**Product:** an electric multirotor survey drone with RTK positioning.

**Buyers and need**
- Surveying schools, university labs and small survey offices order from our catalogue. One person carries it to site, maps, and repairs it in a plain workshop.

**Volume and cost**
- 120 a year.
- Parts and work at most €4,500 each.

**Flight**
- Payload 5 kg in all, including a nose camera of up to 0.8 kg.
- 0.67 h of hover without payload, at 850 W.
- Rotors at 2,900 rpm in hover with full payload, for low noise.
- Full-power lift at least 1.7 times loaded weight.
- Centimetre position and heading from satellites; radio range 10 km.

**Size and mass**
- At most 8.5 kg with battery, without payload.
- At most 1.4 m square with rotors turning.
- Packed, it fits a case 600 x 600 x 520 mm inside.
- Room below for a payload 160 mm wide and 240 mm high.

**Must fit**
- Our battery: 44.4 V, 16 Ah, 86 x 240 x 88 mm, 3 kg, QS8 plug.
- Belly payloads: four M4 screws on 60 x 76 mm; M12 A-coded connector, battery voltage, 3 A.
- Camera quick-release unit: 40 x 62 mm, four M3 on 28 x 48 mm.

**Use**
- Outdoors, light rain.
- Sets down at 0.5 m/s; should survive 1.5 m/s on hard ground.
- Packing and battery changes need no tools and leave no loose parts.
- A motor or its controller is changed without soldering.
- Power can be isolated by hand, and the motors cut remotely.

**Our shop and suppliers**
- We assemble, machine, print, cut sheet and test electronics. Regular suppliers cast, forge, mould plastics and rubber, form sheet, extrude, weld, wind springs, make boards and composites, and finish metal.

# The design

**What the brief means in newtons and watts**

1. **Mass budget: 7.5 kg.** I allow 4.5 kg for the aircraft and 3 kg for the battery. With 5 kg of payload, hover takes 12.5 x 9.81 = 123 N, or 31 N per rotor.

2. **Energy.** The battery holds 44.4 x 16 = 710 Wh. Using four fifths of it at 850 W gives 568 / 850 = 0.67 h. There is no spare energy, so the rotors must be large.

**Four large rotors in 1.4 m**

3. **Four rotors of 616 mm on a 900 mm diagonal.** Neighbouring shafts stand 636 mm apart, so the tips pass 20 mm clear. The swept square is 636 + 616 = 1,252 mm.
   - Six rotors in a ring symmetrical about the nose could each be about 453 mm at the 1.4 m limit. Their disc area is 0.97 m² against 1.19 m², which costs about 11% more power, two more motors and two more controllers.
   - Four 450 mm rotors would need 616 / 450 = 1.37 times the power and hover for about 29 minutes.
   - The price of four is that the aircraft cannot fly on after losing a motor. The manual must therefore keep bystanders out from under it, and at least as far to the side as it flies high.

4. **Blades.** I estimate 31 N per rotor at 2,900 rpm and 64 N at 4,200. Blades are glass-filled nylon, moulded over a bronze bush. Two rotors turn each way to cancel torque, so there are two moulds, each making 480 blades a year. That volume carries a mould.

5. **Motor.** Loaded hover needs about 0.9 N·m. Scaled with speed squared, 4,200 rpm needs 0.9 x (4,200 / 2,900)² = 1.9 N·m. A bought 62 x 14 mm stator and magnet set gives 1.05 N·m rated and 2.1 N·m peak, so it drives the present blades directly; the check below asks for more. At 120 rpm/V, 4,200 rpm takes 35 V, before winding losses, of the battery's 44.4 V. Two 698 bearings carry the 8 mm shaft.

**Arms that lift cannot fold**

6. **Fold downward.** The hinge lies 9 mm under the arm's axis, so lift presses the joint shut.
   - An upward fold would rely on its lock against every newton of lift.
   - Folded sideways, each arm reaches 299 mm, while the next root on that side is 295 mm away. The pod would strike it.

7. **Arm tube.** Full lift gives 64 x 0.2515 = 16.1 N·m at the fitting's shoulder. A 28 x 26 mm carbon tube has a section modulus of 553 mm³, so it sees 29 MPa.

8. **Joint.** A captive collar with an M34 x 1.5 thread draws the arm fitting on to its socket with about 800 N. It unscrews in about five turns and slides along the tube. A sprung bronze pawl then still latches the arm, both open and folded. A ball catch stops the collar from backing off.

9. **Root between two plates.** The moment at the root's screws is 64 x 0.312 = 20 N·m. Plates 40 mm apart take it as 500 N each, or 125 N per M3 screw. The arms run at 41° to the cross axis, nearly square to the hood's slanted corners, while the motors stay on a square.

**A controller under each motor**

10. Each pod holds its own speed controller. Only two supply leads and one signal lead pass the hinge, through rounded acetal liners. The motor's three pins plug straight into the controller, and the supply has plugs at both ends. Controllers in the body would send three heavy motor leads through every hinge, not two heavy leads and a thin one.

**Battery, payload and camera kept apart**

11. **Battery below the body.** Inside it, the 88 mm pack would more than double the 40 mm plate spacing and every root's height. The pack slides from the tail into a cage 110 mm wide. Foam guides leave 0.2 mm of play each side. A hinged gate with an index plunger closes it.

12. **Belly payload.** Two tapped bars under the cage floor carry the M4 pattern, so no payload screw has to pass the floor.

13. **Camera.** A bracket reaches forward from the cage. Four silicone dampers on a 98 mm square carry the quick-release unit, and slack ties catch it if a damper tears.

**Legs that also house antennas**

14. Two legs splay 13° to skids 324 mm apart. They are 20 x 17 mm glass-fibre tube, which passes radio waves, so each holds an upright dipole. Carbon would screen it. Two satellite antennas 236 mm apart under the plastic hood give heading.

**Materials and processes that suit 120 a year**

15. - **Plates:** routed phenolic laminate. It costs less than carbon plate and does not conduct under the electronics, but it is less stiff.
    - **Hood:** 1.5 mm ASA, vacuum-formed with 1.5° of draft. An injection mould this large would not pay.
    - **Roots, collars, pods, clamps:** 6061, turned or milled. Pods and leg sockets hold their tubes by split clamps and key screws.
    - **Blades and skid caps:** the only moulded families.
    - **Foam pads, guides and gaskets:** laser-cut sheet, with no cutting dies.
    - **Bought:** tubes, motor sets, bearings, disc springs, plugs, radio, flight controller and RTK receiver.

**Cables**

- The battery feeds a QS8 socket and a distribution board. Estimated peak draw is 100 A; the plug is rated at 110 A.
- Each arm has a 14 AWG pair and a signal lead, with slack in the body for folding.
- Radio, camera and avionics have separately fused converters. The belly connector has its own fuse.
- The arms have no fuses, because a blown one would drop the aircraft. The battery's protection board guards them.

**Order of assembly**

1. Build each root with catch, liners, spring, pawl, fitting and pin.
2. Screw roots, spacers, radio and sockets to the lower plate; add the distribution board.
3. Build the cage and camera bracket; screw them below.
4. Bond the tubes, slide on the collars and fit the cross screws.
5. Build motors and pods, feed the leads through, key, clamp and plug in.
6. Fit the upper plate with its avionics, then legs and hood.
7. Check motor directions on a bench supply, then fit the propellers in matched pairs.
8. Slide in the battery, fit the gate and plug in.

**Service**

- Four screws open a pod. Four more free the hood.

**Check against the brief**

- **120 a year:** not shown. The processes suit it, but our shop hours per aircraft must be worked out.
- **Cost:** not costed; parts and work must be priced against €4,500 before release. Laminate plates, the formed hood and few moulds serve it.
- **5 kg payload, 0.8 kg camera:** to be tested.
- **0.67 h at 850 W:** to be tested. Loaded hover takes 4 x 0.9 N·m x 304 rad/s = 1,090 W at the shafts. At 7.5 kg that falls by (7.5 / 12.5)^1.5 = 0.46 to 510 W, or about 640 W from the battery if motors and controllers pass on 80%. Should 7.5 kg take the full 850 W after all, 8.5 kg would raise power by (8.5 / 7.5)^1.5 = 1.21 and time would fall to 33 minutes.
- **2,900 rpm loaded:** missed; 31 N is needed on average and 31 N estimated, so there is no margin, and a 0.8 kg nose camera adds about 1.5 N to each front rotor. Those would turn at 2,900 x √(32.5 / 31) = 2,970 rpm, or at 3,060 at the mass limit, where each carries 13.5 x 9.81 / 4 + 1.5 = 34.6 N. So the blades need more pitch, and a top speed below 4,200 rpm that keeps full thrust at 64 N. The angle is to be worked out and tested. It costs motor torque: about 0.9 x (34.6 / 31)^1.5 = 1.06 N·m against 1.05 rated, and 1.06 x 64 / 34.6 = 2.0 at full thrust against 2.1 peak. A motor with more torque must be chosen, and its heat tested.
- **Lift ratio 1.7:** to be tested; 4 x 64 / 123 = 2.1 on estimated thrust, or 1.9 at the mass limit.
- **8.5 kg:** 7.5 kg budgeted without the taller feet and stronger motors, to be weighed. The metal roots and pods are the likely excess.
- **1.4 m square:** met, 1,252 mm.
- **Case:** met without the taller feet, about 440 x 520 x 459 mm with the blades laid up along the arms. The feet may add at most 520 - 459 = 61 mm.
- **Payload room:** met, 181 mm wide at the bars and 270 mm high.
- **Battery, payload and camera interfaces:** met: a QS8 socket and room for 86 x 240 x 88 mm; M4 on 60 x 76 mm and an M12 A-coded socket rated 4 A for the 3 A; M3 on 28 x 48 mm.
- **Positioning, heading and 10 km radio:** to be tested.
- **Landing at 0.5 m/s:** to be tested. **At 1.5 m/s:** missed. The rigid gear is estimated to begin yielding at 0.85 m/s on hard ground. I chose it for simple, light legs. The skid caps must become taller, softer feet; their travel has to be worked out and drop-tested, and they add height.
- **Light rain:** to be tested. The body is a drained hood, not a sealed box.
- **No loose parts:** met; collars, pawls and gate stay attached. **No tools:** to be tested; each smooth collar needs about 3.5 N·m by hand, or about 4.6 with the firmer clamping asked for below.
- **No soldering:** met for the motor's pins and the supply, which plug in. The signal lead's plug at the controller isn't in the model yet and must be added.
- **Carried and repaired by one person:** to be tried with the packed case and plain workshop tools. A bonded arm tube and its fitting must be supplied as one spare.
- **Isolation and remote cut:** met by the battery plug and by controllers that stop without a signal; the cut is to be tested.

Two places need early tests. At full power the arm's 16.6 N·m exceeds the 800 N x 16 mm = 12.8 N·m that the clamped faces resist before tipping. The collar takes the rest, and the faces may open slightly. So the collar must clamp with more than 16.6 / 0.016 = 1,040 N, which takes about 4.6 N·m by hand, or the faces must be wider. The blade neck is estimated at 32 MPa at 4,200 rpm, against about 40 MPa in fatigue. That margin of 1.25 is too thin for a part that would be thrown if it broke. The neck must be thickened until the margin is 2, with the new pitch; the pivots then carry more pull.

The model below still lacks the new blades, motors, arm joints, signal plugs and feet. All hold up release.

design.py (build123d, millimetres) builds the pieces and their assembly, and ends with product, the parts list, where each made piece names the folder of its shop programs. Its other words: bodies: what moves as one, the first standing still; joins: how the copies of a body hold; joints: a tree, each at 0 in the pose drawn; after: joints that move first; holds_by: the pair that keeps a setting, or hand, or load; stops: copies that meet at the end of a range; followers: pushed along until they touch; springs: their two ends; cables: drawn only; order: each copy with the way it comes from, and how far; show: about six seconds of the product at work; comes_out: pulls right out; carries: the load of its use; yearly: how many are made in a year; spec: the ratings, loads, sizes and flows of such a product; drives: what moves each axis; tools: tool points with their payload; balances: it walks, flies, swims or balances; tolerances: datums, sizes and fits that matter, by piece. Part 1 of 3:

FILE: design.py
"""Quadcopter survey drone with folding arms and propellers. The nose points to -y."""

import math
from functools import cache

from build123d import *


# ---- Layout
DIAGONAL = 900
MOTOR_XY = DIAGONAL / 2 / math.sqrt(2)
ARM_ANGLE = 41  # from the cross axis
ARM_Z = 407
PLATE_GAP = 40
LOWER_T, UPPER_T = 3, 2
LOWER_TOP = ARM_Z - PLATE_GAP / 2
LOWER_Z = LOWER_TOP - LOWER_T
UPPER_Z = ARM_Z + PLATE_GAP / 2
UPPER_TOP = UPPER_Z + UPPER_T
QUARTERS = [(1, -1), (1, 1), (-1, 1), (-1, -1)]  # arms 1 to 4
CLEAR = {3: 3.4, 4: 4.5}  # clearance holes
PITCH = {3: 0.5, 4: 0.7}
LEAD_IN = 0.4
RUN_OUT = 3  # pitches of core hole under a blind thread

# ---- Canopy
CANOPY_PLAN = [(75, 147), (116, 99), (106, 67)]  # a quarter: nose, shoulder, waist
CANOPY_Z, CANOPY_BELT, CANOPY_BROW, CANOPY_EAVE, CANOPY_RIDGE = 380, 427, 437, 443, 458.5
CANOPY_WALL = 1.5
CANOPY_DRAFT = 1.5
SIDE_LEAN, BROW_LEAN = 7, 5  # of the facets, at the eave
ROOF_HALF, GABLE_BEVEL = 79, 3
PANEL_X, PANEL_Y, PANEL_DEPTH, PANEL_SLOPE = (10.5, 74), 120.5, 4, 3
ARCH_R = 21.5
ARCH_SQUEEZE, ARCH_GRIP, ARCH_GASKET_T = 1.2, 0.5, 3  # foam that closes each arch
SCREW_WASHER = (7, 3.2, 0.5)  # keeps rain out of the screw holes in canopy and pod covers
CANOPY_POST, CANOPY_HOLE = (82.5, 86.5), 4
POST_H = CANOPY_EAVE - CANOPY_WALL - UPPER_TOP

# ---- Centre plates and what they carry
LOWER_INSET, UPPER_INSET, PLATE_R, SEAL_W = 3.2, 5, 5, 3  # the canopy squeezes the edge seal by a quarter
LOWER_VENTS, LOWER_VENT = [(0, -19), (0, 19)], (64, 26)
UPPER_VENTS, UPPER_VENT = [(side * 85, y) for side in (1, -1) for y in (-54, 0, 54)], (14, 28)
UPPER_HATCH = (20, 50)
NOSE_GROMMET = (0, -133)
FC_GROMMET = (44, 26)
SOCKET_Y, SOCKET_BODY, SOCKET_SCREW_X, SOCKET_PITCH = 133, (26, 13), 19, 12.5  # QS8 panel socket
SOCKET_Z, PLUG_L, PLUG_NOSE = (LOWER_TOP - 7, LOWER_TOP + 16), 24, 12  # its mouth and its back; the QS8 plug
PACK_LEAD_X, PACK_LOOP_Y = 35.5, 171  # the pack's leads are 115 long: their loop lets the plug be pulled
SWITCH_AT, SWITCH_HOLE = (-76, 52), 12.2
STATION_AT, STATION_HOLE = (-76, -52), 16.2  # M12 socket for the payload under the cage
FC, FC_PAD, FC_PAD_AT = (45, 85, 13), (10, 14, 4), (17, 34)
RTK, RTK_AT = (44, 40, 12), (-50, 66)
PATCH, PATCH_Y = (44, 44, 11), 118
COMPASS, COMPASS_Y = (20, 16, 8), -83
RADIO, RADIO_Y, RADIO_SCREW = (50, 44, 16), -96, (20, 17)
BOARD_T = 1.6
PDB, PDB_R, PDB_SCREW, PDB_POST = (96, 84), 3, (43.5, 18), 10
PDB_TOP = LOWER_TOP + PDB_POST + BOARD_T
OUTLET, XT30, XT30_PITCH, XT30_TAB, XT30_PLUG = (34, 34), (10.2, 5.2), 5, (5.5, 5), 15  # XT30 sockets; the plug passes the hinge
PDB_INLET = (7, 35)
PDB_PORTS = {"radio": (-9, -37), "gimbal": (9, -37), "controller": (42, 4), "station": (-22, -4)}

# ---- Arm root: x runs out along the arm from the joint face. The arm folds down, so that lift holds it open
ROOT_TO_MOTOR = 260
COLLAR_D, COLLAR_X, COLLAR_PLAY, SEAM = 38, (-19, 13), 0.1, 0.4
NOSE_D, SHOULDER_X = 32, 8.5  # the collar's lip draws the fitting on to the socket by this shoulder
THREAD_D, THREAD_P, THREAD_X = 34, 1.5, (-11.5, -5.5)  # M34 x 1.5, greased: 3.5 N m clamps the faces with 800 N
NECK_GROOVE, NUT_GROOVE = (31.8, 2.15), (34.4, 3)  # thread reliefs: diameter, width
SKIRT_D, SKIRT_L, SKIRT_LEAD, LIP_D = 34.3, 5.5, 1, 28.3
RING_CORD, RING_GROOVE = 1.5, (30.6, 2)  # a greased O-ring, squeezed by 13 %, keeps the collar where it is put on the tube
CATCH, CATCH_BALL, CATCH_STROKE, CATCH_X, CATCH_R, CATCH_ANGLE = (4, 7), 3, 0.9, -16.5, 16.9, 40  # a sprung ball stops the collar from backing off
FLUTES, FLUTE_D, FLUTE_R, FLUTE_L = 12, 4, 17.7, 4.5  # in the collar's skirt, for that ball
FLANGE, FLANGE_R, FLANGE_X, FLANGE_T = (39, PLATE_GAP), 3, (-43, -61), 8
FLANGE_SCREW_Y, FLANGE_TAP = 15, 7.5
ROOT_END = FLANGE_X[1] - FLANGE_T / 2
ROOT_BORE, ROOT_BORE_X, ROOT_POCKET_D, ROOT_POCKET_Z, BULKHEAD = 33, -41, 28, -4.5, 11
PIN_D, PIN_DROP, PIN_PLAY, PIN_PRESS = 4, 9, 0.1, 0.02  # hinge; its play lets the faces close
LUG, FORK, FORK_PLAY, TONGUE, TONGUE_R, TONGUE_PLAY = 5, 20, 0.1, 10, 6, 0.2
CLEVIS_DEPTH, CLEVIS_DROP, CLEVIS_R = 5.5, 1.5, 2.5  # at a right angle the fitting's flat underside lies on the fork's floor
STOP_DROP, STOP_R = 3.8, 1.5  # that floor begins so far under the pin, clear of the pawl's bore
NOTCH, NOTCH_R = 3.2, 3.8  # square notches: the pawl latches the arm open and folded, and no load can cam it out
PAWL_BORE, PAWL_PLAY, PAWL_L, PAWL_NOSE, PAWL_LEAD, PAWL_TRAVEL = 6, 0.1, 23, (3, 2.5), 0.3, 2.5  # greased
PAWL_SPRING = {"wire": 0.6, "outer": 5.6, "active_coils": 7, "free_length": 17, "fitted_length": 12}  # 7 to 11 N
PAWL_X = -NOTCH_R - PAWL_PLAY - PAWL_L
SPRING_X = PAWL_X - PAWL_SPRING["fitted_length"]
KNOB, KNOB_THREAD, KNOB_HEAD, KNOB_AT, KNOB_SEAT = (4, 5), (3, 4), (7, 3), 3.5, (6, 2.1)  # with the arm's weight in one hand, a thumb draws the pawl by this screw
KNOB_X, KNOB_FLAT, KNOB_PLAY = PAWL_X + KNOB_AT, (14, 15.5), 0.1  # its slot keys the pawl and ends its travel
LINER_D, LINER_BORE, LINER_L, LINER_R, LINER_Z, LINER_PRESS, LINER_SUNK, LINER_CHAMFER = 16, 12.5, 6, 1.2, 5.5, 0.1, 0.2, 0.3  # the leads slide in these, and bend at 3 diameters
WIRE_BORE, WIRE_Z = 13, 4.3
TUBE_D, TUBE_BORE, GLUE_LINE, SPIGOT_L, SPIGOT_BORE = 28, 26, 0.1, 42, 22
COLLAR_TRAVEL, FOLD = 28.5, 90
CROSS_X, KEY_HOLE = COLLAR_X[1] + COLLAR_TRAVEL + 3, 3.1  # a screw under the arm clocks the tube and stops the collar

# ---- Pod: z from the arm's axis, the arm toward -x
POD_D, POD_H, POD_BORE = 77.5, 31, 73.5
NECK_D, NECK_X, FLARE_X, FLARE_R, FLARE_ANGLE, BLEND = 30.6, -76, -46, 20, 55, 3
TUBE_STOP, CLAMP_PLAY = -40, 0.05
TUBE_L = ROOT_TO_MOTOR + TUBE_STOP - SHOULDER_X
POD_LUG, POD_LUG_Z, POD_PINCH_X, POD_PINCH_Z = (18, 11), -24, (-71.5, -62.5), -19.5
SLIT, SAW_D, POD_SAW = 1.2, 40, (-56, -33)  # the saw's centre at the slit's end
KEY_L, KEY_OFF = 12, (POD_LUG[1] + SLIT) / 4  # a set screw beside each slit stands in a hole of the tube, and clocks it
POD_KEY_X = sum(POD_PINCH_X) / 2
NECK_BORE = 20
DECK_Z = (13, 15)
RIM_NOTCH, RIM_NOTCH_R, RIM_CUT = (8, 1.2), 33.5, 14
DRAIN, WEEP_D, WEEP_X = (6, 2.5), 3, 30  # rain runs out of the motor's foot, and damp out of the pod
BOSS_Z, POD_BOSS_D, POD_BOSS_R, POD_BOSS_ANGLES, POD_FILLET = 9, 7, 29, (65, 135, 225, 295), 3.5
REBATE_D, REBATE_Z, GASKET_T, GASKET_BORE = 75.8, -11.2, 2, 68  # the foam is squeezed by 30 %
ESC_D, ESC_POST, COVER_T, COVER_D = 68, 20, 1.5, 75.4
ESC_Z = BOSS_Z - BOARD_T
COVER_Z = ESC_Z - ESC_POST
PHASE_R, PHASE_ANGLES, PHASE_HOLE = 26, (-20, 0, 20), 5
PHASE_PIN, PHASE_SLEEVE, PHASE_SOCKET, PIN_GUIDE = 2, 2.4, (2.9, 6), (19, 3)  # the motor plugs into its controller by three pins
ESC_SUPPLY_X, ESC_SIGNAL_X, POD_SOCKET_H, POD_PLUG_H = -21.5, -31.2, 9, 6
HEAT_PAD, HEAT_PAD_X, HEAT_PAD_T = (20, 46), 11, 4.5  # squeezed to 4
MOTOR_SEAL = (8, 4.2, 1)  # under each motor screw

# ---- Motor, 62 x 14 stator
BASE_D, BASE_Z, BASE_RIM, BASE_SPOKE, BASE_HUB_D = 64, (DECK_Z[1], 21), 1.6, 8, 27
BASE_SCREW_R, REGISTER_D = 16, BASE_D + 0.1
STATOR_D, STATOR_BORE, STACK_Z, COIL_END, SLOTS, POLES = 62, 24, (24.5, 38.5), 2.5, 24, 28
AIR_GAP = 0.3
BEARING_BORE, BEARING_D, BEARING_W, INNER_RING_D, BALL_D, BALL_CIRCLE = 8, 19, 6, 11.5, 3, 13.5  # 698
BEARING_Z = (18.5, 36)
SEAT_D = (BEARING_D - 0.015, BEARING_D + 0.01)  # the lower bearing is fixed, the upper one floats
WAVE_H, SHOULDER_D = 1, 15.4
TOWER_TOP = BEARING_Z[1] + BEARING_W
CAN_D, CAN_BORE, CAN_Z = 71, 68.4, (22.5, 41)
BELL_Z, BELL_BORE, BELL_HUB_D, BELL_SPOKES, BELL_SPOKE = (39, 43, 44.5, 49.5), 66, 35, 8, 2  # spigot, web, rim, top
BELL_FILLET = 3
DISC_D, DISC_T, DISC_HOLE, DISC_HOLE_R = 75, 1, 1.5, 21
PUTTY = (1.5, 20)  # thick, degrees: each rotor is spun and balanced to G6.3 with a dab of putty
SHAFT_END, PILOT_D, PILOT_H, PRESS = 16.3, 12, 3.5, 0.03
CLIP_D, CLIP_SLOT, CLIP_T = 7.6, 0.9, 0.8  # DIN 471

# ---- Propeller
PROP_D = 616  # a little short, so that neighbouring tips pass 20 apart
HUB_Z, HUB_W, HUB_ARM_T, HUB_SCREW_R, HUB_EAR_D = BELL_Z[3] + DISC_T, 16, 6.5, 14, 9
HUB_COUNTERBORE, HUB_WINDOW, HUB_WINDOW_X, HUB_EYE = 6, (8, 4.2), 12, 3
PIVOT_X, PIVOT_D, PIVOT_HEAD = 27.5, 5, (9, 2.5)
PIVOT_FIT, PIVOT_SEAT, PIVOT_THREAD = 0.03, 1.5, 4.5  # the shoulder is held at both ends against 800 N of pull
ROOT_W, ROOT_T, ROOT_L, ROOT_PLAY = 18, 8, 5.5, 0.4
ROOT_WALL, ROOT_CORE, ROOT_CORE_X, ROOT_CORE_R, ROOT_DRAFT = 5.8, 11.5, (3, 26), 1, 15  # a hollow under the root keeps it from sinking
BUSH_D, BUSH_GROOVE, BUSH_CHAMFER = 8, (7.2, 2), 0.3  # moulded in; it bears the blade's pull and tilt
WASHER, WASHER_T, SHIM, SHIM_T = (10, 5.3), 1, (10, 5.1), 0.2  # nylon on each face, and steel under the springs
DISC_SPRING, DISC_SPRINGS = (10, 5.2, 0.4, 0.7), 4  # in series: 2.8 free and 1.6 solid
SPRING_GAP = 2.3  # 130 N gives each blade 0.2 N m of friction, and 0.2 either way leaves 85 to 170 N
HEEL_X = 0.4 - ROOT_W / 2  # a flat for the gate's stub; gated here, the flows meet clear of the heel
HUB_BLOCK = PIVOT_X - ROOT_W / 2 - ROOT_PLAY
BLOCK_CORNER = Vector(PIVOT_X - HUB_BLOCK, HUB_W / 2)  # from the pivot: the folded blade's side stops on it
BLADE_FOLD = 180 - math.degrees(math.atan2(BLOCK_CORNER.Y, BLOCK_CORNER.X) + math.asin(ROOT_W / 2 / BLOCK_CORNER.length))
HUB_GAP, HUB_PLATE_T, HUB_PLATE_W, HUB_PLATE_WAIST = ROOT_T + 2 * WASHER_T + SHIM_T + SPRING_GAP, 2, 18, 21
HUB_PLATE_EYE, HUB_PLATE_SLOT = 7, (10, 6)
HUB_TOP = HUB_Z + HUB_ARM_T + HUB_GAP
BLADE_Z = HUB_Z + HUB_ARM_T + WASHER_T + ROOT_T / 2
BLADE_L = math.sqrt((PROP_D / 2) ** 2 - 11.5**2) - PIVOT_X
BLADE = [  # from the pivot; leading edge across, up; trailing edge across, up; thickness, camber in quarter thicknesses, share of the root's shape
    (ROOT_L, ROOT_W / 2, 0, -ROOT_W / 2, 0, ROOT_T, 0, 1),
    (12, 9, 0.6, -9.25, 0.3, 7.1, 0, 1),
    (20, 9.2, 2.2, -11, 0, 6, 0.1, 0.85),
    (31, 10.5, 5, -16, -3, 5.7, 0.7, 0.45),
    (45, 14.5, 8.8, -22, -5, 4.9, 1.55, 0.1),
    (60, 20.5, 11.7, -24.5, -4.5, 4.2, 2.6, 0),
    (75, 23.5, 13, -25, -3, 4.1, 3, 0),
    (95, 21.8, 13.6, -24, -0.3, 4, 3.1, 0),
    (112, 19.9, 13.8, -22.9, 1.9, 3.8, 3.1, 0),
    (130, 17.8, 14, -21.7, 4, 3.6, 3.1, 0),
    (150, 15.4, 14.2, -20.4, 6.1, 3.3, 3.1, 0),
    (170, 13, 14.4, -19, 7.9, 3.1, 3, 0),
    (210, 8.2, 14.9, -16.3, 11, 2.6, 2.8, 0),
    (245, 4, 15.4, -14, 13.2, 2.2, 2.4, 0),
    (265, 1, 15.8, -12.6, 14.4, 1.9, 1.9, 0),
    (275, -2.5, 15.9, -11.9, 15, 1.6, 1.3, 0),
    (BLADE_L, -7, 16, -11.5, 15.6, 1.3, 0.5, 0),
]  # 7 % of camber gives 31 N at 2,900 rpm and 64 N at 4,200
BLADE_TAIL, ROOT_SHOULDER = 1, 0.15  # the trailing edge's thickness; the root's rounded sides, in chords
# Blades are weighed on a moment balance, sanded at the tip until two agree within 3 g mm, and kept in pairs.
ROTOR_ANGLES = (90, 90, 90, 93)
HANDS = [-1, 1, -1, 1]  # rotors 1 and 3 turn clockwise; four of one hand would spin the body, so 2 and 4 are mirrored

# ---- Landing gear: z runs up the leg
SPLAY, SKID_X, SKID_D, SKID_BORE, SKID_L = 13, 162, 22, 20, 386
CAP_D, CAP_L, CAP_END, CAP_GRIP = 26, 10, 2, 0.5  # a little full, so that the aircraft stands on these and not on the T-clamps
SKID_Z = CAP_D / 2
LEG_D, LEG_BORE, SLEEVE_D = 20, 17, 24  # glass-fibre tube, which springs and passes radio waves
LEG_REACH = (LOWER_Z - SKID_Z) / math.cos(math.radians(SPLAY))
LEG_X = SKID_X - LEG_REACH * math.sin(math.radians(SPLAY))
LEG_HEAD, LEG_HEAD_Z, LEG_WEB_T = (25, 64), -15, 14  # the gear is rigid: it lands at 0.5 m/s, and on hard ground begins to yield at 0.85
LEG_NODE_Z, LEG_SLEEVE_Z, LEG_SEAT_Z = (-72, -82), -116, -78
LEG_WINDOW, LEG_WINDOW_R = [(-19.5, -19), (19.5, -19), (0, -76)], 4.5
LEG_LUG, LEG_LUG_Y, LEG_PINCH_Y, LEG_PINCH_Z = (11, 18), 21, 16.5, (-111.5, -102.5)
LEG_LUG_TOP, LEG_LUG_R, LEG_SAW = -98, 6.5, (29, -106)
LEG_KEY_Z, LEG_KEY_SUNK = sum(LEG_PINCH_Z) / 2, 1.5
LEG_SCREW, LEG_TAP = (6.5, 26), 10.5
BRACE, LEG_WASHER = (20, 8), (9, 4.3, 0.8)  # each leg is bolted through both plates
COAX_AT, COAX_HOLE, COAX_PORT = (2, -12), 5, 7
DIPOLE, DIPOLE_Z, DIPOLE_RING, DIPOLE_GRIP = (6, 90), -260, 6, 0.6  # an upright antenna in each leg, in two foam rings
TEE_W, TEE_L, TEE_RING_D, TEE_SHOULDER, TEE_TOP, TEE_SEAT = 29, 30, 24.8, 22, 43, 20
TEE_PINCH, TEE_LOCK_Z, TEE_RIB, TEE_SLIT, TEE_SLIT_Z, TEE_THROAT = (11, 16), 38, 8, 1.5, 33, 16
TEE_COUNTERBORE, TEE_EAR_R = (6, 3), 3
LOCK_SPACER, LOCK_HOLE = (6, 4.3, 4), 4.1  # the lock screw's tip stands in a hole of the leg
LEG_L = LEG_REACH + LEG_SEAT_Z - TEE_SEAT

# ---- Cage and battery
CAGE, CAGE_Z, CAGE_T, FLOOR_Z, FLOOR_T = (110, 250), 272, 2, 276, 3
FLOOR_TOP = FLOOR_Z + FLOOR_T
BAR = 8
CAGE_POST = (CAGE[0] / 2 - CAGE_T - BAR / 2, CAGE[1] / 2 - CAGE_T - BAR / 2)
SIDE_SCREW_Z, END_SCREW_Z, STRUT_SCREW_Z, POST_TAP = (300, 363), (292, 345), (357, 371), 6.5
TAB_Y, TAB_L = (-85, 0, 85), 18
SIDE_WINDOW = [(40, 308), (82, 308), (96, 362), (40, 362)]
END_WINDOW, END_WINDOW_Z = (70, 78), 326
END_RECESS, RECESS_EDGE, RECESS_R = 5, 5, 2.5  # between their screws the plates are cut back, and the bright posts show
FLOOR_WINDOWS, FLOOR_WINDOW = (-76, 0, 76), (52, 58)
RAIL, RAIL_SCREW, PAYLOAD_SCREW_X = (105, 10, 6), (48, 38), 30  # two bars under the floor: four M4 on 60 x 76 for the payload
BATTERY, FOAM_T = (86, 240, 88), 3
BATTERY_Z = FLOOR_TOP + FOAM_T
POST_BEVEL = (3, 5)  # the tail posts lead the pack in from 5 aside
GUIDE_L, GUIDE_T, GUIDE_PLAY, GUIDE_LEAD = 224, 8, 0.2, (25, 5)  # foam strips hem the pack in
SIDE_GUIDE_Z, TOP_GUIDE_X = 294, 36.2
GATE_W, GATE_T, GATE_TOP, GATE_WINDOW, GATE_WINDOW_Z, GATE_PAD_T = 105, 6, 336, (75, 41), 307.5, 4  # the tail gate swings down
GATE_AXIS = (CAGE[1] / 2 - CAGE_T + GATE_T / 2, FLOOR_Z + FLOOR_T / 2)
GATE_PIN, GATE_PIN_IN, GATE_OPEN, EAR_R, EAR_PLAY = (3, 12), 9.5, 183.5, 5.5, 0.1
LATCH_AT, LATCH_BOSS = (134, 310), 13  # an index plunger in the gate shoots into the left side
LATCH_D, LATCH_PITCH, LATCH_THREAD, LATCH_PIN, LATCH_TRAVEL, LATCH_HEX, LATCH_KNOB = 8, 1, 15, 4, 4, (10, 5), (18, 17)

# ---- Gimbal bracket
GIMBAL_Y, DAMPER_XY, GIMBAL_T, GIMBAL_Z, DAMPER_H = -220, 49, 2, 349, 12
DAMPER_D, DAMPER_NECK, DAMPER_LIP, DAMPER_EAR = 13, 7, 10, 8
STRUT_T, STRUT_TOP, STRUT_KNEE, STRUT_TIP = 6, 378, -140, (-254, 355)
STRUT_SCREW_Y, STRUT_TAP, STRUT_RELIEF = (-196, -232), (7.5, 5.5), (18, 3)
STRUT_WINDOW = [(-137, 355.5), (-137, 374.5), (-190, 364), (-190, 355.5)]
MOUNT, MOUNT_Y, MOUNT_SCREW = (40, 62, 15), -238, (14, 24)
CARRIER_Z = GIMBAL_Z - 2 * GIMBAL_T - DAMPER_H
LIP_T, TIE, TIE_SLACK = 1.5, (2.5, 1), 3  # a slack tie through each damper catches the payload

UP, DOWN = (Align.CENTER, Align.CENTER, Align.MIN), (Align.CENTER, Align.CENTER, Align.MAX)
FLIP = Rot(180, 0, 0)


# ---- Features and places
def four(x, y):
    return [(sx * x, sy * y) for sx, sy in QUARTERS]


def polar(radius, angles):
    return [(radius * math.cos(math.radians(a)), radius * math.sin(math.radians(a))) for a in angles]


def facing(at, way):
    """A place whose z points the given way."""
    return Plane(at, z_dir=way).location


def hole(d, depth):
    Cylinder(d / 2, depth, align=DOWN, mode=Mode.SUBTRACT)


def socket_for(tube, depth):
    """A tube's seat, with a lead-in."""
    hole(tube + CLAMP_PLAY, depth)
    Cone((tube + CLAMP_PLAY) / 2, (tube + CLAMP_PLAY) / 2 + LEAD_IN, LEAD_IN, align=DOWN, mode=Mode.SUBTRACT)


def tapped(d, depth):
    """A blind thread, with the core hole running on under it."""
    hole(d, depth)
    hole(d - PITCH[d], depth + RUN_OUT * PITCH[d])


def turned(profile, axis=Axis.Z, mode=Mode.ADD):
    """Revolves a list of (radius, height)."""
    with BuildSketch(Plane.XZ) as half:
        Polygon(*[(r, h) if axis == Axis.Z else (h, r) for r, h in profile], align=None)
    revolve(half.sketch, axis, mode=mode)


def ring(d, bore, height):
    with BuildPart() as part:
        Cylinder(d / 2, height, align=UP)
        Cylinder(bore / 2, height, align=UP, mode=Mode.SUBTRACT)
    return part.part


def flat(sketch, thickness):
    with BuildPart() as part:
        extrude(sketch, thickness, dir=(0, 0, 1))
    return part.part


HEADINGS = [math.degrees(math.atan2(sy * math.sin(math.radians(ARM_ANGLE)), sx * math.cos(math.radians(ARM_ANGLE)))) for sx, sy in QUARTERS]
PODS = [Pos(sx * MOTOR_XY, sy * MOTOR_XY, ARM_Z) * Rot(0, 0, a) for (sx, sy), a in zip(QUARTERS, HEADINGS)]
ROOTS = [pod * Pos(-ROOT_TO_MOTOR, 0, 0) for pod in PODS]
HUBS = [pod * Rot(0, 0, a) for pod, a in zip(PODS, ROTOR_ANGLES)]
PIVOTS = [hub * Rot(0, 0, a) * Pos(PIVOT_X, 0, 0) for hub in HUBS for a in (0, 180)]
LEGS = [Rot(0, 0, a) * Pos(LEG_X, 0, LOWER_Z) * Rot(0, -SPLAY, 0) for a in (0, 180)]
TEES = [leg * Pos(0, 0, -LEG_REACH) for leg in LEGS]


def spot(place, x=0, y=0, z=0):
    return tuple((place * Pos(x, y, z)).position)


ROOT_SCREWS = [spot(root, x, y)[:2] for root in ROOTS for x in FLANGE_X for y in (-FLANGE_SCREW_Y, FLANGE_SCREW_Y)]
SPACERS = four(*CANOPY_POST)
LEG_SCREWS = [(side * LEG_X + x, y) for side in (1, -1) for x, y in four(*LEG_SCREW)]
RADIO_SCREWS = [(x, RADIO_Y + y) for x, y in four(*RADIO_SCREW)]
SOCKET_SCREWS = [(-SOCKET_SCREW_X, SOCKET_Y), (SOCKET_SCREW_X, SOCKET_Y)]
BRACES = four(LEG_X, LEG_SCREW[1])
COAX_PORTS = [(side * (LEG_X + COAX_AT[0]), side * COAX_AT[1]) for side in (1, -1)]
POD_BOSSES = polar(POD_BOSS_R, POD_BOSS_ANGLES)
PHASES = polar(PHASE_R, PHASE_ANGLES)
BASE_SCREWS = polar(BASE_SCREW_R, range(45, 360, 90))
HUB_SCREWS = polar(HUB_SCREW_R, range(0, 360, 90))
DAMPERS = four(DAMPER_XY, DAMPER_XY)
STRUT_SCREWS = [(side * CAGE_POST[0], y - GIMBAL_Y) for side in (1, -1) for y in STRUT_SCREW_Y]
MOUNT_SCREWS = [(x, MOUNT_Y - GIMBAL_Y + y) for x, y in four(*MOUNT_SCREW)]


# ---- Body
def plan(inset, brow=0, side=0):
    """The canopy's outline, moved in all round, and further on the arm faces and on the sides."""
    corners = [Vector(0, CANOPY_PLAN[0][1]), *map(Vector, CANOPY_PLAN), Vector(CANOPY_PLAN[2][0], 0)]
    walls = []
    for a, b, more in zip(corners, corners[1:], (0, brow, side, side)):
        out = Vector(a.Y - b.Y, b.X - a.X).normalized()
        walls.append((out, out.dot(a) - inset - more))
    quarter = [((c * m.Y - d * n.Y) / n.cross(m).Z, (d * n.X - c * m.X) / n.cross(m).Z) for (n, c), (m, d) in zip(walls, walls[1:])]
    half = quarter + [(x, -y) for x, y in quarter[::-1]]
    return (half + [(-x, -y) for x, y in half])[::-1]


def canopy_body(wall=0, foot=CANOPY_Z):
    """The canopy's outside, or the room under a wall of that thickness."""
    def section(z):
        draft = (z - ARM_Z) * math.tan(math.radians(CANOPY_DRAFT))
        return plan(wall + draft, BROW_LEAN * max(z - CANOPY_BROW, 0) / (CANOPY_EAVE - CANOPY_BROW), SIDE_LEAN * max(z - CANOPY_BELT, 0) / (CANOPY_EAVE - CANOPY_BELT))

    def roof(x):
        return CANOPY_RIDGE - (CANOPY_RIDGE - CANOPY_EAVE) * x / ROOF_HALF - wall

    inner, outer = PANEL_X[0] - wall / 2, PANEL_X[1]
    with BuildPart() as panel:  # sunk beside the ridge
        with BuildSketch(Plane.XZ):
            Polygon((inner, roof(inner)), (inner + PANEL_SLOPE, roof(inner + PANEL_SLOPE) - PANEL_DEPTH), (outer, roof(outer)), (outer, CANOPY_RIDGE), (inner, CANOPY_RIDGE), align=None)
        extrude(amount=PANEL_Y + wall + PANEL_SLOPE, both=True)
        for end in (1, -1):
            split(bisect_by=Plane((inner, end * (PANEL_Y + wall / 2), roof(inner)), z_dir=(0, -end * PANEL_DEPTH, PANEL_SLOPE)))
        mirror(about=Plane.YZ)
    with BuildPart() as body:
        for z in (foot, CANOPY_BELT, CANOPY_BROW, CANOPY_RIDGE + 1):
            with BuildSketch(Plane.XY.offset(z - wall / 2)):
                Polygon(*section(z), align=None)
        loft(ruled=True)
        with BuildSketch(Plane.XZ):
            edge = [(0, roof(0)), (ROOF_HALF, roof(ROOF_HALF)), (2 * ROOF_HALF, roof(ROOF_HALF)), (2 * ROOF_HALF, CANOPY_RIDGE + 5)]
            Polygon(*edge, *[(-x, z) for x, z in edge[:0:-1]], align=None)
        extrude(amount=DIAGONAL / 2, both=True, mode=Mode.SUBTRACT)
        add(panel.part, mode=Mode.SUBTRACT)
        bevel, pitch = GABLE_BEVEL - 0.6 * wall, (CANOPY_RIDGE - CANOPY_EAVE) / ROOF_HALF
        gable = max(y for _, y in section(roof(0)))
        for sx, sy in QUARTERS:  # along the roof's edge at nose and tail
            split(bisect_by=Plane((0, sy * (gable - bevel), roof(0)), z_dir=(sx * pitch, sy, 1)), keep=Keep.BOTTOM)
    return body.part


def make_canopy():
    outside, room = canopy_body(), canopy_body(CANOPY_WALL)
    with BuildPart() as canopy:
        add(outside)
        add(room, mode=Mode.SUBTRACT)
        for root in ROOTS:  # an arch over each arm
            with BuildSketch(Plane(spot(root, FLANGE_X[0]), x_dir=(0, 0, -1), z_dir=root.x_axis.direction)):
                Circle(ARCH_R)
                Rectangle(PLATE_GAP, 2 * ARCH_R, align=(Align.MIN, Align.CENTER))
            extrude(amount=2 * FLANGE_T, mode=Mode.SUBTRACT)
        with Locations(*[(x, y, CANOPY_EAVE) for x, y in four(*CANOPY_POST)]):
            hole(CANOPY_HOLE, 2 * CANOPY_WALL)
    return canopy.part


def arch_gasket_sketch():
    with BuildSketch() as gasket:
        Circle(ARCH_R + ARCH_SQUEEZE)
        Rectangle(2 * (ARCH_R + ARCH_SQUEEZE), ARM_Z - LOWER_Z, align=(Align.CENTER, Align.MAX))
        Circle((COLLAR_D - ARCH_GRIP) / 2, mode=Mode.SUBTRACT)
    return gasket.sketch


def make_arch_gasket():
    return flat(arch_gasket_sketch(), ARCH_GASKET_T)


def lower_plate_sketch():
    with BuildSketch() as plate:
        Polygon(*plan(LOWER_INSET), align=None)
        fillet(plate.vertices(), PLATE_R)
        with Locations(*LOWER_VENTS):
            RectangleRounded(*LOWER_VENT, PLATE_R, mode=Mode.SUBTRACT)
        with Locations((0, SOCKET_Y)):
            RectangleRounded(SOCKET_BODY[0] + 0.4, SOCKET_BODY[1] + 0.4, 2.2, mode=Mode.SUBTRACT)
        with Locations(*ROOT_SCREWS, *SPACERS, *four(*CAGE_POST), *four(*PDB_SCREW), *RADIO_SCREWS, *SOCKET_SCREWS):
            Circle(CLEAR[3] / 2, mode=Mode.SUBTRACT)
        with Locations(*LEG_SCREWS):
            Circle(CLEAR[4] / 2, mode=Mode.SUBTRACT)
        with Locations(NOSE_GROMMET):
            Circle(GROMMETS["nose"][0] / 2, mode=Mode.SUBTRACT)
        for d, places in ((SWITCH_HOLE, [SWITCH_AT]), (STATION_HOLE, [STATION_AT]), (COAX_PORT, COAX_PORTS)):
            with Locations(*places):
                Circle(d / 2, mode=Mode.SUBTRACT)
    return plate.sketch


def upper_plate_sketch():
    with BuildSketch() as plate:
        Polygon(*plan(UPPER_INSET, LOWER_INSET - UPPER_INSET), align=None)
        fillet(plate.vertices(), PLATE_R)
        with Locations(*UPPER_VENTS):
            RectangleRounded(*UPPER_VENT, PLATE_R, mode=Mode.SUBTRACT)
        RectangleRounded(*UPPER_HATCH, PLATE_R, mode=Mode.SUBTRACT)
        with Locations(*ROOT_SCREWS, *SPACERS):
            Circle(CLEAR[3] / 2, mode=Mode.SUBTRACT)
        with Locations(*four(*FC_GROMMET)):
            Circle(GROMMETS["deck"][0] / 2, mode=Mode.SUBTRACT)
        with Locations(*LEG_SCREWS):
            Circle(CLEAR[4] / 2, mode=Mode.SUBTRACT)
    return plate.sketch


def make_lower_plate():
    return flat(lower_plate_sketch(), LOWER_T)


def make_upper_plate():
    return flat(upper_plate_sketch(), UPPER_T)


def damping_pad_sketch():
    with BuildSketch() as pad:
        RectangleRounded(*FC_PAD[:2], 2)
    return pad.sketch


def make_damping_pad():
    return flat(damping_pad_sketch(), FC_PAD[2])


def power_board_sketch():
    with BuildSketch() as board:
        RectangleRounded(*PDB, PDB_R)
        with Locations(*four(*PDB_SCREW)):
            Circle(3.2 / 2, mode=Mode.SUBTRACT)
        with Locations(*[(side * PDB_INLET[0], PDB_INLET[1]) for side in (1, -1)]):  # battery wires
            Circle(4.4 / 2, mode=Mode.SUBTRACT)
        for d, across, along in ((1.9, XT30_PITCH / 2, 0), (1, *XT30_TAB)):  # the sockets' pins and tabs
            with Locations(*[(x + side * across, y) for x, y in four(OUTLET[0], OUTLET[1] + along) for side in (1, -1)]):
                Circle(d / 2, mode=Mode.SUBTRACT)
    return board.sketch


def make_power_board():
    return flat(power_board_sketch(), BOARD_T)


# ---- Arm root
CATCH_PLACE = Pos(CATCH_X, 0, 0) * Rot(180 + CATCH_ANGLE, 0, 0) * Pos(0, 0, CATCH_R)
NECK_GROOVE_X = (THREAD_X[0] - NECK_GROOVE[1], THREAD_X[0])
NUT_GROOVE_X = (THREAD_X[1], THREAD_X[1] + NUT_GROOVE[1])
RING_X = (SHOULDER_X + COLLAR_X[1]) / 2
RING_GROOVE_X = (RING_X - RING_GROOVE[1] / 2, RING_X + RING_GROOVE[1] / 2)


def groove(d, groove_d, ends):
    """The corners of a groove in a profile."""
    return [(d / 2, ends[0]), (groove_d / 2, ends[0]), (groove_d / 2, ends[1]), (d / 2, ends[1])]


def root_socket_profile(flange_r, grooved=True):
    nose, thread, collar, bore = NOSE_D / 2, THREAD_D / 2, COLLAR_D / 2, ROOT_BORE / 2
    outside = [(nose - 0.5, LUG), (nose, LUG - 0.5), (nose, THREAD_X[1]), (thread, THREAD_X[1] - 1)]
    outside += groove(THREAD_D, NECK_GROOVE[0], NECK_GROOVE_X)[::-1] * grooved + [(thread, COLLAR_X[0] - SEAM), (collar, COLLAR_X[0] - SEAM)]
    for x in FLANGE_X:
        outside += [(collar, x + FLANGE_T / 2), (flange_r, x + FLANGE_T / 2), (flange_r, x - FLANGE_T / 2), (collar, x - FLANGE_T / 2)]
    inside = [(bore + 0.5, ROOT_END), (bore, ROOT_END + 0.5), (bore, ROOT_BORE_X), (0, ROOT_BORE_X), (0, LUG)]
    return outside[:-1], inside


def clevis_relief(width):
    """Seen along the arm: what is cut away on both sides of a knuckle of that width."""
    with BuildSketch() as relief:
        with Locations(*[(side * (width + NOSE_D) / 2, -CLEVIS_DROP - NOSE_D / 2) for side in (1, -1)]):
            RectangleRounded(NOSE_D, NOSE_D, CLEVIS_R)
    return relief.sketch


def knuckle_outline(way, radius):
    """Seen along the pin: all beyond the joint face but the knuckle."""
    with BuildSketch(Plane.XZ) as beyond:
        with Locations((way * radius, 0)):
            Rectangle(2 * radius, 2 * NOSE_D)
        with Locations((0, -PIN_DROP)):
            Circle(radius, mode=Mode.SUBTRACT)
    return beyond.sketch


def wire_way(way, depth):
    """From the joint face: the liner's seat, and the hole behind it."""
    for d, z, length in ((LINER_D, LINER_Z, LINER_L + LINER_SUNK), (WIRE_BORE, WIRE_Z, depth)):
        with Locations(facing((0, 0, z), (way, 0, 0))):
            hole(d, length)


def flange_sketch():
    with BuildSketch(Plane.YZ) as flange:
        RectangleRounded(*FLANGE, FLANGE_R)
    return flange.sketch


def root_pocket_sketch():
    """The socket's hollow, above the pawl."""
    with BuildSketch(Plane.YZ.offset(-BULKHEAD)) as pocket:
        Circle(ROOT_POCKET_D / 2)
        split(bisect_by=Plane((0, ROOT_POCKET_Z, 0), z_dir=(0, 1, 0)))
        fillet(pocket.vertices().group_by(Axis.Y)[0], 6.5)
    return pocket.sketch


def tongue_room_sketch():
    """Sunk in the fork's floor, above the stop."""
    with BuildSketch(Plane.YZ.offset(-TONGUE_R - TONGUE_PLAY)) as room:
        with Locations((0, -PIN_DROP - STOP_DROP)):
            RectangleRounded(TONGUE + 2 * FORK_PLAY, PIN_DROP + STOP_DROP + LINER_Z / 2, STOP_R, align=(Align.CENTER, Align.MIN))
    return room.sketch


def knob_slot_sketch():
    with BuildSketch(Plane.XY.offset(-KNOB_FLAT[1])) as slot:
        with Locations((KNOB_X - PAWL_TRAVEL / 2, 0)):
            SlotOverall(KNOB[0] + PAWL_TRAVEL, KNOB[0] + KNOB_PLAY)
    return slot.sketch


def make_root_socket():
    outside, inside = root_socket_profile(PLATE_GAP)
    with BuildPart() as socket:
        turned(outside + inside, Axis.X)
        extrude(flange_sketch(), -ROOT_END, both=True, mode=Mode.INTERSECT)
        extrude(root_pocket_sketch(), -ROOT_END, dir=(-1, 0, 0), mode=Mode.SUBTRACT)
        extrude(knuckle_outline(1, LUG), NOSE_D, both=True, mode=Mode.SUBTRACT)
        with BuildSketch(Plane.YZ.offset(-CLEVIS_DEPTH)):  # the fork
            add(clevis_relief(FORK))
            for width, top in ((TONGUE + 2 * FORK_PLAY, LINER_Z / 2), (NOSE_D, -PIN_DROP - LUG)):
                with Locations((0, top)):
                    Rectangle(width, NOSE_D, align=(Align.CENTER, Align.MAX))
        extrude(amount=CLEVIS_DEPTH + LUG, mode=Mode.SUBTRACT)
        extrude(tongue_room_sketch(), TONGUE_R, mode=Mode.SUBTRACT)
        wire_way(1, BULKHEAD)
        with Locations(facing((0, FORK / 2, -PIN_DROP), (0, 1, 0))):
            hole(PIN_D - PIN_PRESS, FORK)
        with Locations(facing((0, 0, -PIN_DROP), (1, 0, 0))):
            hole(PAWL_BORE, -SPRING_X)
        with Locations((COLLAR_X[0] - SEAM, 0, -KNOB_FLAT[1])):  # room for the knob and a thumb
            Box(KNOB_FLAT[0], COLLAR_D, COLLAR_D, align=(Align.MAX, Align.CENTER, Align.MAX), mode=Mode.SUBTRACT)
        extrude(knob_slot_sketch(), KNOB_FLAT[1] - PIN_DROP, mode=Mode.SUBTRACT)
        with Locations(CATCH_PLACE * Pos(0, 0, 1)):
            hole(CATCH[0] - PIN_PRESS, CATCH[1] + 1)
        for side in (1, -1):
            with Locations(*[facing((x, y, side * PLATE_GAP / 2), (0, 0, side)) for x in FLANGE_X for y in (-FLANGE_SCREW_Y, FLANGE_SCREW_Y)]):
                tapped(3, FLANGE_TAP)
    return socket.part


def arm_fitting_profile():
    nose, spigot, end = NOSE_D / 2, TUBE_BORE / 2 - GLUE_LINE, SHOULDER_X + SPIGOT_L
    outside = [(spigot - 0.5, end), (spigot, end - 0.5), (spigot, SHOULDER_X), (nose - LEAD_IN, SHOULDER_X), (nose, SHOULDER_X - LEAD_IN), (nose, -TONGUE_R)]
    inside = [(0, -TONGUE_R), (0, SHOULDER_X), (SPIGOT_BORE / 2, SHOULDER_X), (SPIGOT_BORE / 2, end - 0.5), (SPIGOT_BORE / 2 + 0.5, end)]
    return outside, inside


def make_arm_fitting():
    outside, inside = arm_fitting_profile()
    with BuildPart() as fitting:
        turned(outside + inside, Axis.X)
        extrude(knuckle_outline(-1, TONGUE_R), NOSE_D, both=True, mode=Mode.SUBTRACT)
        with BuildSketch(Plane.YZ.offset(-TONGUE_R)):  # the tongue
            add(clevis_relief(TONGUE))
        extrude(amount=CLEVIS_DEPTH + TONGUE_R, mode=Mode.SUBTRACT)
        with Locations((0, 0, LUG - PIN_DROP)):  # its top is level with the fork's
            Box(TONGUE_R, NOSE_D, NOSE_D, align=(Align.MAX, Align.CENTER, Align.MIN), mode=Mode.SUBTRACT)
        split(bisect_by=Plane.XY.offset(-PIN_DROP - CLEVIS_DEPTH))  # the stop face
        with BuildSketch(Plane.XZ):  # the pawl's notches: open and folded
            with Locations((0, -PIN_DROP)), PolarLocations(NOTCH_R, 2, 180, 2 * FOLD):
                Rectangle(TONGUE_R, NOTCH, align=(Align.MIN, Align.CENTER))
        extrude(amount=TONGUE, both=True, mode=Mode.SUBTRACT)
        wire_way(-1, SHOULDER_X)
        with Locations(facing((0, TONGUE / 2, -PIN_DROP), (0, 1, 0))):
            hole(PIN_D + PIN_PLAY, TONGUE)
        with Locations(Pos(CROSS_X, 0, -TUBE_D / 2) * FLIP):
            hole(3, TUBE_D / 2)
    return fitting.part


def lock_collar_profile(thread_d=THREAD_D, grooved=True):
    (mouth, end), out, skirt, guide, lip = COLLAR_X, COLLAR_D / 2, SKIRT_D / 2, (NOSE_D + COLLAR_PLAY) / 2, LIP_D / 2
    outside = [(out - 0.3, mouth), (out, mouth + 0.3), (out, end - 1.5), (out - 1.5, end)]
    inside = [(skirt + SKIRT_LEAD, mouth), (skirt, mouth + SKIRT_LEAD), (skirt, mouth + SKIRT_L), (thread_d / 2, mouth + SKIRT_L + skirt - thread_d / 2)]
    inside += groove(thread_d, NUT_GROOVE[0], NUT_GROOVE_X)[:3] * grooved + [((THREAD_D - THREAD_P) / 2, NUT_GROOVE_X[1]), (guide, NUT_GROOVE_X[1] + 0.6)]
    inside += [(guide, SHOULDER_X), (lip + 0.3, SHOULDER_X), (lip, SHOULDER_X + 0.3)] + groove(LIP_D, RING_GROOVE[0], RING_GROOVE_X) * grooved + [(lip, end)]
    return outside, inside


def flute_places():
    """Across the collar: y, z."""
    return polar(FLUTE_R - FLUTE_D / 2, [270 + CATCH_ANGLE + 360 * k / FLUTES for k in range(FLUTES)])


def make_lock_collar():
    outside, inside = lock_collar_profile()
    with BuildPart() as collar:
        turned(outside + inside[::-1], Axis.X)
        with Locations(*[facing((COLLAR_X[0], y, z), (-1, 0, 0)) for y, z in flute_places()]):
            hole(FLUTE_D, FLUTE_L)
    return collar.part


def make_fold_pawl():
    """Its flat nose points up; the knob stands on its x side."""
    r, (thick, length) = (PAWL_BORE - PAWL_PLAY) / 2, PAWL_NOSE
    with BuildPart() as pawl:
        turned([(0, 0), (r - LEAD_IN, 0), (r, LEAD_IN), (r, PAWL_L), (0, PAWL_L)])
        with Locations((0, 0, PAWL_L)), PolarLocations(thick / 2, 2):
            Box(r, PAWL_BORE, length, align=(Align.MIN, Align.CENTER, Align.MAX), mode=Mode.SUBTRACT)
        for side in (1, -1):  # the lead-in
            split(bisect_by=Plane((side * (thick / 2 - PAWL_LEAD), 0, PAWL_L), z_dir=(-side, 0, -1)))
        with Locations((KNOB_SEAT[1], 0, 0)):
            Box(r, PAWL_BORE, KNOB_SEAT[0], align=(Align.MIN, Align.CENTER, Align.MIN), mode=Mode.SUBTRACT)
        with Locations(facing((KNOB_SEAT[1], 0, KNOB_AT), (1, 0, 0))):
            hole(KNOB_THREAD[0], PAWL_BORE)
    return pawl.part


def make_pawl_spring():
    return ring(PAWL_SPRING["outer"], PAWL_SPRING["outer"] - 2 * PAWL_SPRING["wire"], PAWL_SPRING["fitted_length"])


def make_wire_liner():
    with BuildPart() as liner:
        add(ring(LINER_D + LINER_PRESS, LINER_BORE, LINER_L))
        rims = liner.edges().filter_by(GeomType.CIRCLE).group_by(SortBy.RADIUS)
        fillet(rims[0], LINER_R)
        chamfer(liner.edges().filter_by(GeomType.CIRCLE).group_by(SortBy.RADIUS)[-1], LINER_CHAMFER)
    return liner.part


# ---- Pod
def pod_room_sketch():
    """The deck's underside, between the bosses."""
    with BuildSketch() as room:
        Circle(POD_BORE / 2)
        for angle in POD_BOSS_ANGLES:
            with Locations(Rot(0, 0, angle) * Pos(POD_BOSS_R + 10, 0)):
                SlotCenterToCenter(20, POD_BOSS_D, mode=Mode.SUBTRACT)
        fillet(room.vertices().filter_by(lambda v: math.hypot(v.X, v.Y) > POD_BORE / 2 - 0.1 and abs(v.Y) > 1), POD_FILLET)
    return room.sketch


def pod_lug():
    """The neck's end with its pinch lug, blended in."""
    neck, heel = NECK_D / 2, NECK_X + POD_LUG[0]
    with BuildPart() as lug:
        with BuildSketch(Plane.YZ.offset(NECK_X)) as section:
            Circle(neck)
            Rectangle(POD_LUG[1], -POD_LUG_Z, align=(Align.CENTER, Align.MAX))
            fillet(section.vertices().group_by(Axis.Y)[1], BLEND)
        extrude(amount=POD_LUG[0] + BLEND)
        with BuildSketch() as behind:
            with Locations((heel, neck)):
                Rectangle(NECK_D, NECK_D, align=(Align.MIN, Align.MIN))
            fillet(behind.vertices().group_by(Axis.X)[0].sort_by(Axis.Y)[0], BLEND)
        revolve(axis=Axis.X, mode=Mode.SUBTRACT)
        fillet(lug.edges().group_by(Axis.Z)[0].sort_by(Axis.X)[::3], BLEND)
    return lug.part


def pod_body():
    neck, lug = NECK_D / 2, pod_lug()
    with BuildPart() as pod:
        with BuildSketch(Plane.XZ):  # the neck flares into the drum
            with BuildLine():
                arc = CenterArc((FLARE_X, neck + FLARE_R), FLARE_R, -90, FLARE_ANGLE)
                Polyline(arc @ 1, ((arc @ 1).X, 0), (NECK_X + POD_LUG[0] + BLEND, 0), (NECK_X + POD_LUG[0] + BLEND, neck), arc @ 0)
            make_face()
        revolve(axis=Axis.X)
        Cylinder(POD_D / 2, 2 * POD_H)
        fillet(pod.edges().filter_by(GeomType.BSPLINE), BLEND)
        Box(3 * POD_D, 2 * POD_D, POD_H, mode=Mode.INTERSECT)
        add(lug)
    return pod.part

def make_pod():
    body = pod_body()
    with BuildPart() as pod:
        add(body)
        with Locations(facing((NECK_X, 0, 0), (-1, 0, 0))):
            socket_for(TUBE_D, TUBE_STOP - NECK_X)
            hole(NECK_BORE, -NECK_X)
        with BuildSketch(Plane.XZ):
            with Locations((POD_SAW[0] - SAW_D / 2, POD_SAW[1])):
                SlotCenterToCenter(SAW_D, SAW_D)
        extrude(amount=SLIT / 2, both=True, mode=Mode.SUBTRACT)
        with Locations(*[facing((x, -POD_LUG[1] / 2, POD_PINCH_Z), (0, -1, 0)) for x in POD_PINCH_X]):
            hole(3, POD_LUG[1])
            hole(CLEAR[3], POD_LUG[1] / 2)
        with Locations(Pos(POD_KEY_X, KEY_OFF, POD_LUG_Z) * FLIP):
            hole(3, -POD_LUG_Z)
        with Locations((0, 0, BOSS_Z)):
            hole(POD_BORE, BOSS_Z + POD_H / 2)
        with Locations((0, 0, REBATE_Z)):
            hole(REBATE_D, REBATE_Z + POD_H / 2)
        extrude(Pos(0, 0, BOSS_Z) * pod_room_sketch(), DECK_Z[0] - BOSS_Z, mode=Mode.SUBTRACT)
        with Locations((0, 0, POD_H / 2)):
            hole(REGISTER_D, POD_H / 2 - DECK_Z[1])  # centres the motor
            for d, places in ((CLEAR[4], BASE_SCREWS), (PHASE_HOLE, PHASES), (3, POD_BOSSES)):
                with Locations(*places):
                    hole(d, POD_H / 2 - BOSS_Z)
        for width, depth, start, angle in ((DRAIN[0], POD_H / 2 - DECK_Z[1], POD_BOSS_R, 0), (*RIM_NOTCH, RIM_NOTCH_R, 45)):
            with BuildSketch(Plane.XY.offset(POD_H / 2)):
                with PolarLocations(start + RIM_CUT / 2, 4, angle):
                    SlotOverall(RIM_CUT, width)
            extrude(amount=-depth, mode=Mode.SUBTRACT)
    return pod.part


def pod_cover_sketch():
    with BuildSketch() as cover:
        Circle(COVER_D / 2)
        with Locations(*POD_BOSSES):
            Circle(CLEAR[3] / 2, mode=Mode.SUBTRACT)
        with Locations((-WEEP_X, 0), (WEEP_X, 0)):
            Circle(WEEP_D / 2, mode=Mode.SUBTRACT)
    return cover.sketch


def make_pod_cover():
    return flat(pod_cover_sketch(), COVER_T)


def pod_gasket_sketch():
    with BuildSketch() as gasket:
        Circle(COVER_D / 2)
        Circle(GASKET_BORE / 2, mode=Mode.SUBTRACT)
    return gasket.sketch


def make_pod_gasket():
    return flat(pod_gasket_sketch(), GASKET_T)


def speed_controller_sketch():
    with BuildSketch() as board:
        Circle(ESC_D / 2)
        with Locations(*POD_BOSSES):
            Circle(3.2 / 2, mode=Mode.SUBTRACT)
        with Locations(*[(ESC_SUPPLY_X, side * XT30_PITCH / 2) for side in (1, -1)]):  # supply socket
            Circle(1.8 / 2, mode=Mode.SUBTRACT)
        with Locations(*PHASES):  # sockets for the motor's pins
            Circle(3 / 2, mode=Mode.SUBTRACT)
    return board.sketch


def make_speed_controller():
    return flat(speed_controller_sketch(), BOARD_T)


# ---- Motor
def motor_base_profile():
    rim, hub, tower, fixed, free, shoulder = BASE_D / 2, BASE_HUB_D / 2, STATOR_BORE / 2 - 0.025, SEAT_D[0] / 2, SEAT_D[1] / 2, SHOULDER_D / 2
    outside = [(tower - 0.5, TOWER_TOP), (tower, TOWER_TOP - 0.5), (tower, STACK_Z[0]), (hub, STACK_Z[0]), (hub, BASE_Z[1]), (rim, BASE_Z[1]), (rim, BASE_Z[0] + 0.3), (rim - 0.3, BASE_Z[0])]
    lower = [(fixed + 0.5, BASE_Z[0]), (fixed, BASE_Z[0] + 0.5), (fixed, BEARING_Z[0] + BEARING_W), (shoulder, BEARING_Z[0] + BEARING_W)]
    upper = [(shoulder, BEARING_Z[1] - WAVE_H), (free, BEARING_Z[1] - WAVE_H), (free, TOWER_TOP - 0.5), (free + 0.5, TOWER_TOP)]
    return outside, lower, upper


def spoked(outer_d, hub_d, count, width, start, radius):
    """The windows between the spokes of a wheel."""
    with BuildSketch() as windows:
        Circle(outer_d / 2)
        Circle(hub_d / 2, mode=Mode.SUBTRACT)
        with PolarLocations(outer_d / 2, count, start):
            Rectangle(outer_d, width, mode=Mode.SUBTRACT)
        fillet(windows.vertices().filter_by(lambda v: abs(v.Y) > 0.01), radius)
    return windows.sketch


def base_windows():
    return spoked(BASE_D - 2 * BASE_RIM, BASE_HUB_D + 2, 4, BASE_SPOKE, 45, 3.5)


def make_motor_base():
    with BuildPart() as base:
        turned(sum(motor_base_profile(), []))
        extrude(base_windows(), BASE_Z[1], mode=Mode.SUBTRACT)
        with Locations(*[(x, y, BASE_Z[1]) for x, y in BASE_SCREWS]):
            hole(4, BASE_Z[1] - BASE_Z[0])
        with Locations((0, 0, BASE_Z[0])), PolarLocations(BASE_D / 2, 4):  # a drain from each window
            Box(4 * BASE_RIM, *DRAIN, align=UP, mode=Mode.SUBTRACT)
    return base.part


def pin_guide_sketch():
    """It fills the rim's end of one window, and clocks the stator by its pins."""
    with BuildSketch() as guide:
        offset(base_windows().faces().sort_by(Axis.X)[-1], -0.05)
        split(bisect_by=Plane.YZ.offset(PIN_GUIDE[0]))
        with Locations(*PHASES):
            Circle(PHASE_SLEEVE / 2 + 0.1, mode=Mode.SUBTRACT)
    return guide.sketch


def make_pin_guide():
    return flat(pin_guide_sketch(), PIN_GUIDE[1])


def bell_profile():
    (foot, web, _, top), spigot, rim, bore = BELL_Z, CAN_BORE / 2 - 0.025, CAN_D / 2, BEARING_BORE / 2
    outside = [(spigot - 0.3, foot), (spigot, foot + 0.3), (spigot, CAN_Z[1]), (rim, CAN_Z[1]), (rim, top)]
    inside = [(bore + 0.4, top), (bore, top - 0.4), (bore, web), (BELL_BORE / 2, web), (BELL_BORE / 2, foot)]
    return outside, inside


def bell_windows(outer_d):
    return spoked(outer_d, BELL_HUB_D, BELL_SPOKES, BELL_SPOKE, 0, BELL_FILLET)


def make_bell():
    with BuildPart() as bell:
        turned(sum(bell_profile(), []))
        extrude(bell_windows(BELL_BORE), BELL_Z[3], mode=Mode.SUBTRACT)
        extrude(Pos(0, 0, BELL_Z[2]) * bell_windows(CAN_D + 4 * BELL_FILLET), BELL_Z[3] - BELL_Z[2], mode=Mode.SUBTRACT)  # the spokes stand up as a fan
        with Locations(*[(x, y, BELL_Z[3]) for x, y in HUB_SCREWS]):
            hole(3, BELL_Z[3] - BELL_Z[1])
    return bell.part


def motor_shaft_profile():
    journal, seat, pilot, top, slot = BEARING_BORE / 2, (BEARING_BORE + PRESS) / 2, PILOT_D / 2 - 0.02, BELL_Z[3] + PILOT_H, BEARING_Z[0] - CLIP_SLOT
    return [
        (journal - 0.4, SHAFT_END), (journal, SHAFT_END + 0.4), (journal, slot), (CLIP_D / 2, slot), (CLIP_D / 2, BEARING_Z[0]), (journal, BEARING_Z[0]),
        (journal, BELL_Z[1]), (seat, BELL_Z[1] + 0.5), (seat, BELL_Z[3]), (pilot, BELL_Z[3]), (pilot, top - 0.5), (pilot - 0.5, top),
    ]


def make_motor_shaft():
    profile = motor_shaft_profile()
    with BuildPart() as shaft:
        turned([(0, SHAFT_END), *profile, (0, profile[-1][1])])
    return shaft.part


def bell_disc_sketch():
    with BuildSketch() as disc:
        Circle(DISC_D / 2)
        Circle(PILOT_D / 2 + 0.1, mode=Mode.SUBTRACT)
        with Locations(*HUB_SCREWS):
            Circle(CLEAR[3] / 2, mode=Mode.SUBTRACT)
        with Locations((0, -DISC_HOLE_R), (0, DISC_HOLE_R)):
            Circle(DISC_HOLE / 2, mode=Mode.SUBTRACT)
    return disc.sketch


def make_bell_disc():
    return flat(bell_disc_sketch(), DISC_T)


# ---- Propeller
def hub_sketch():
    with BuildSketch() as hub:
        SlotCenterToCenter(2 * PIVOT_X, HUB_W)
        SlotCenterToCenter(2 * HUB_SCREW_R, HUB_EAR_D, rotation=90)
        fillet(hub.vertices().filter_by(lambda v: abs(v.X) < HUB_EAR_D and abs(abs(v.Y) - HUB_W / 2) < 0.01), 4.5)
    return hub.sketch


def hub_windows():
    with BuildSketch(Plane.XZ) as windows:
        with Locations(*[(side * HUB_WINDOW_X, HUB_ARM_T + HUB_GAP / 3) for side in (1, -1)]):
            SlotOverall(*HUB_WINDOW)
    return windows.sketch


def make_hub():
    with BuildPart() as hub:
        extrude(hub_sketch(), HUB_ARM_T)
        Box(2 * HUB_BLOCK, HUB_W, HUB_ARM_T + HUB_GAP, align=UP)  # its ends stop the blades
        with Locations((0, 0, HUB_ARM_T + HUB_GAP)):
            for d, places in ((PILOT_D, [(0, 0)]), (CLEAR[3], HUB_SCREWS), (4, [(-PIVOT_X, 0), (PIVOT_X, 0)])):
                with Locations(*places):
                    hole(d, HUB_ARM_T + HUB_GAP)
            with Locations(*HUB_SCREWS[::2]):
                hole(HUB_COUNTERBORE, HUB_GAP)
        with Locations((-PIVOT_X, 0, HUB_ARM_T), (PIVOT_X, 0, HUB_ARM_T)):
            hole(PIVOT_D + PIVOT_FIT, PIVOT_SEAT)
        extrude(hub_windows(), HUB_W / 2, both=True, mode=Mode.SUBTRACT)
        with Locations(facing((0, -HUB_W / 2, HUB_ARM_T + HUB_GAP - HUB_EYE), (0, -1, 0))):
            hole(HUB_EYE, HUB_W)
    return hub.part


def hub_plate_sketch():
    end, waist = HUB_PLATE_W / 2, HUB_PLATE_WAIST / 2
    (x, y), = polar(1, [math.degrees(math.acos((waist - end) / PIVOT_X))])
    with BuildSketch() as plate:
        with BuildLine():
            for side in (1, -1):
                a, b = (side * waist * x, side * waist * y), (side * (PIVOT_X + end * x), side * end * y)
                ThreePointArc((-a[0], a[1]), (0, side * waist), a)
                Line(a, b)
                ThreePointArc(b, (side * (PIVOT_X + end), 0), (b[0], -b[1]))
                Line((b[0], -b[1]), (a[0], -a[1]))
        make_face()
        Circle(HUB_PLATE_EYE / 2, mode=Mode.SUBTRACT)
        with Locations(*HUB_SCREWS[::2]):
            SlotOverall(*HUB_PLATE_SLOT, mode=Mode.SUBTRACT)
        with Locations((-PIVOT_X, 0), (PIVOT_X, 0)):
            Circle((PIVOT_D + PIVOT_FIT) / 2, mode=Mode.SUBTRACT)
    return plate.sketch


def make_hub_plate():
    return flat(hub_plate_sketch(), HUB_PLATE_T)
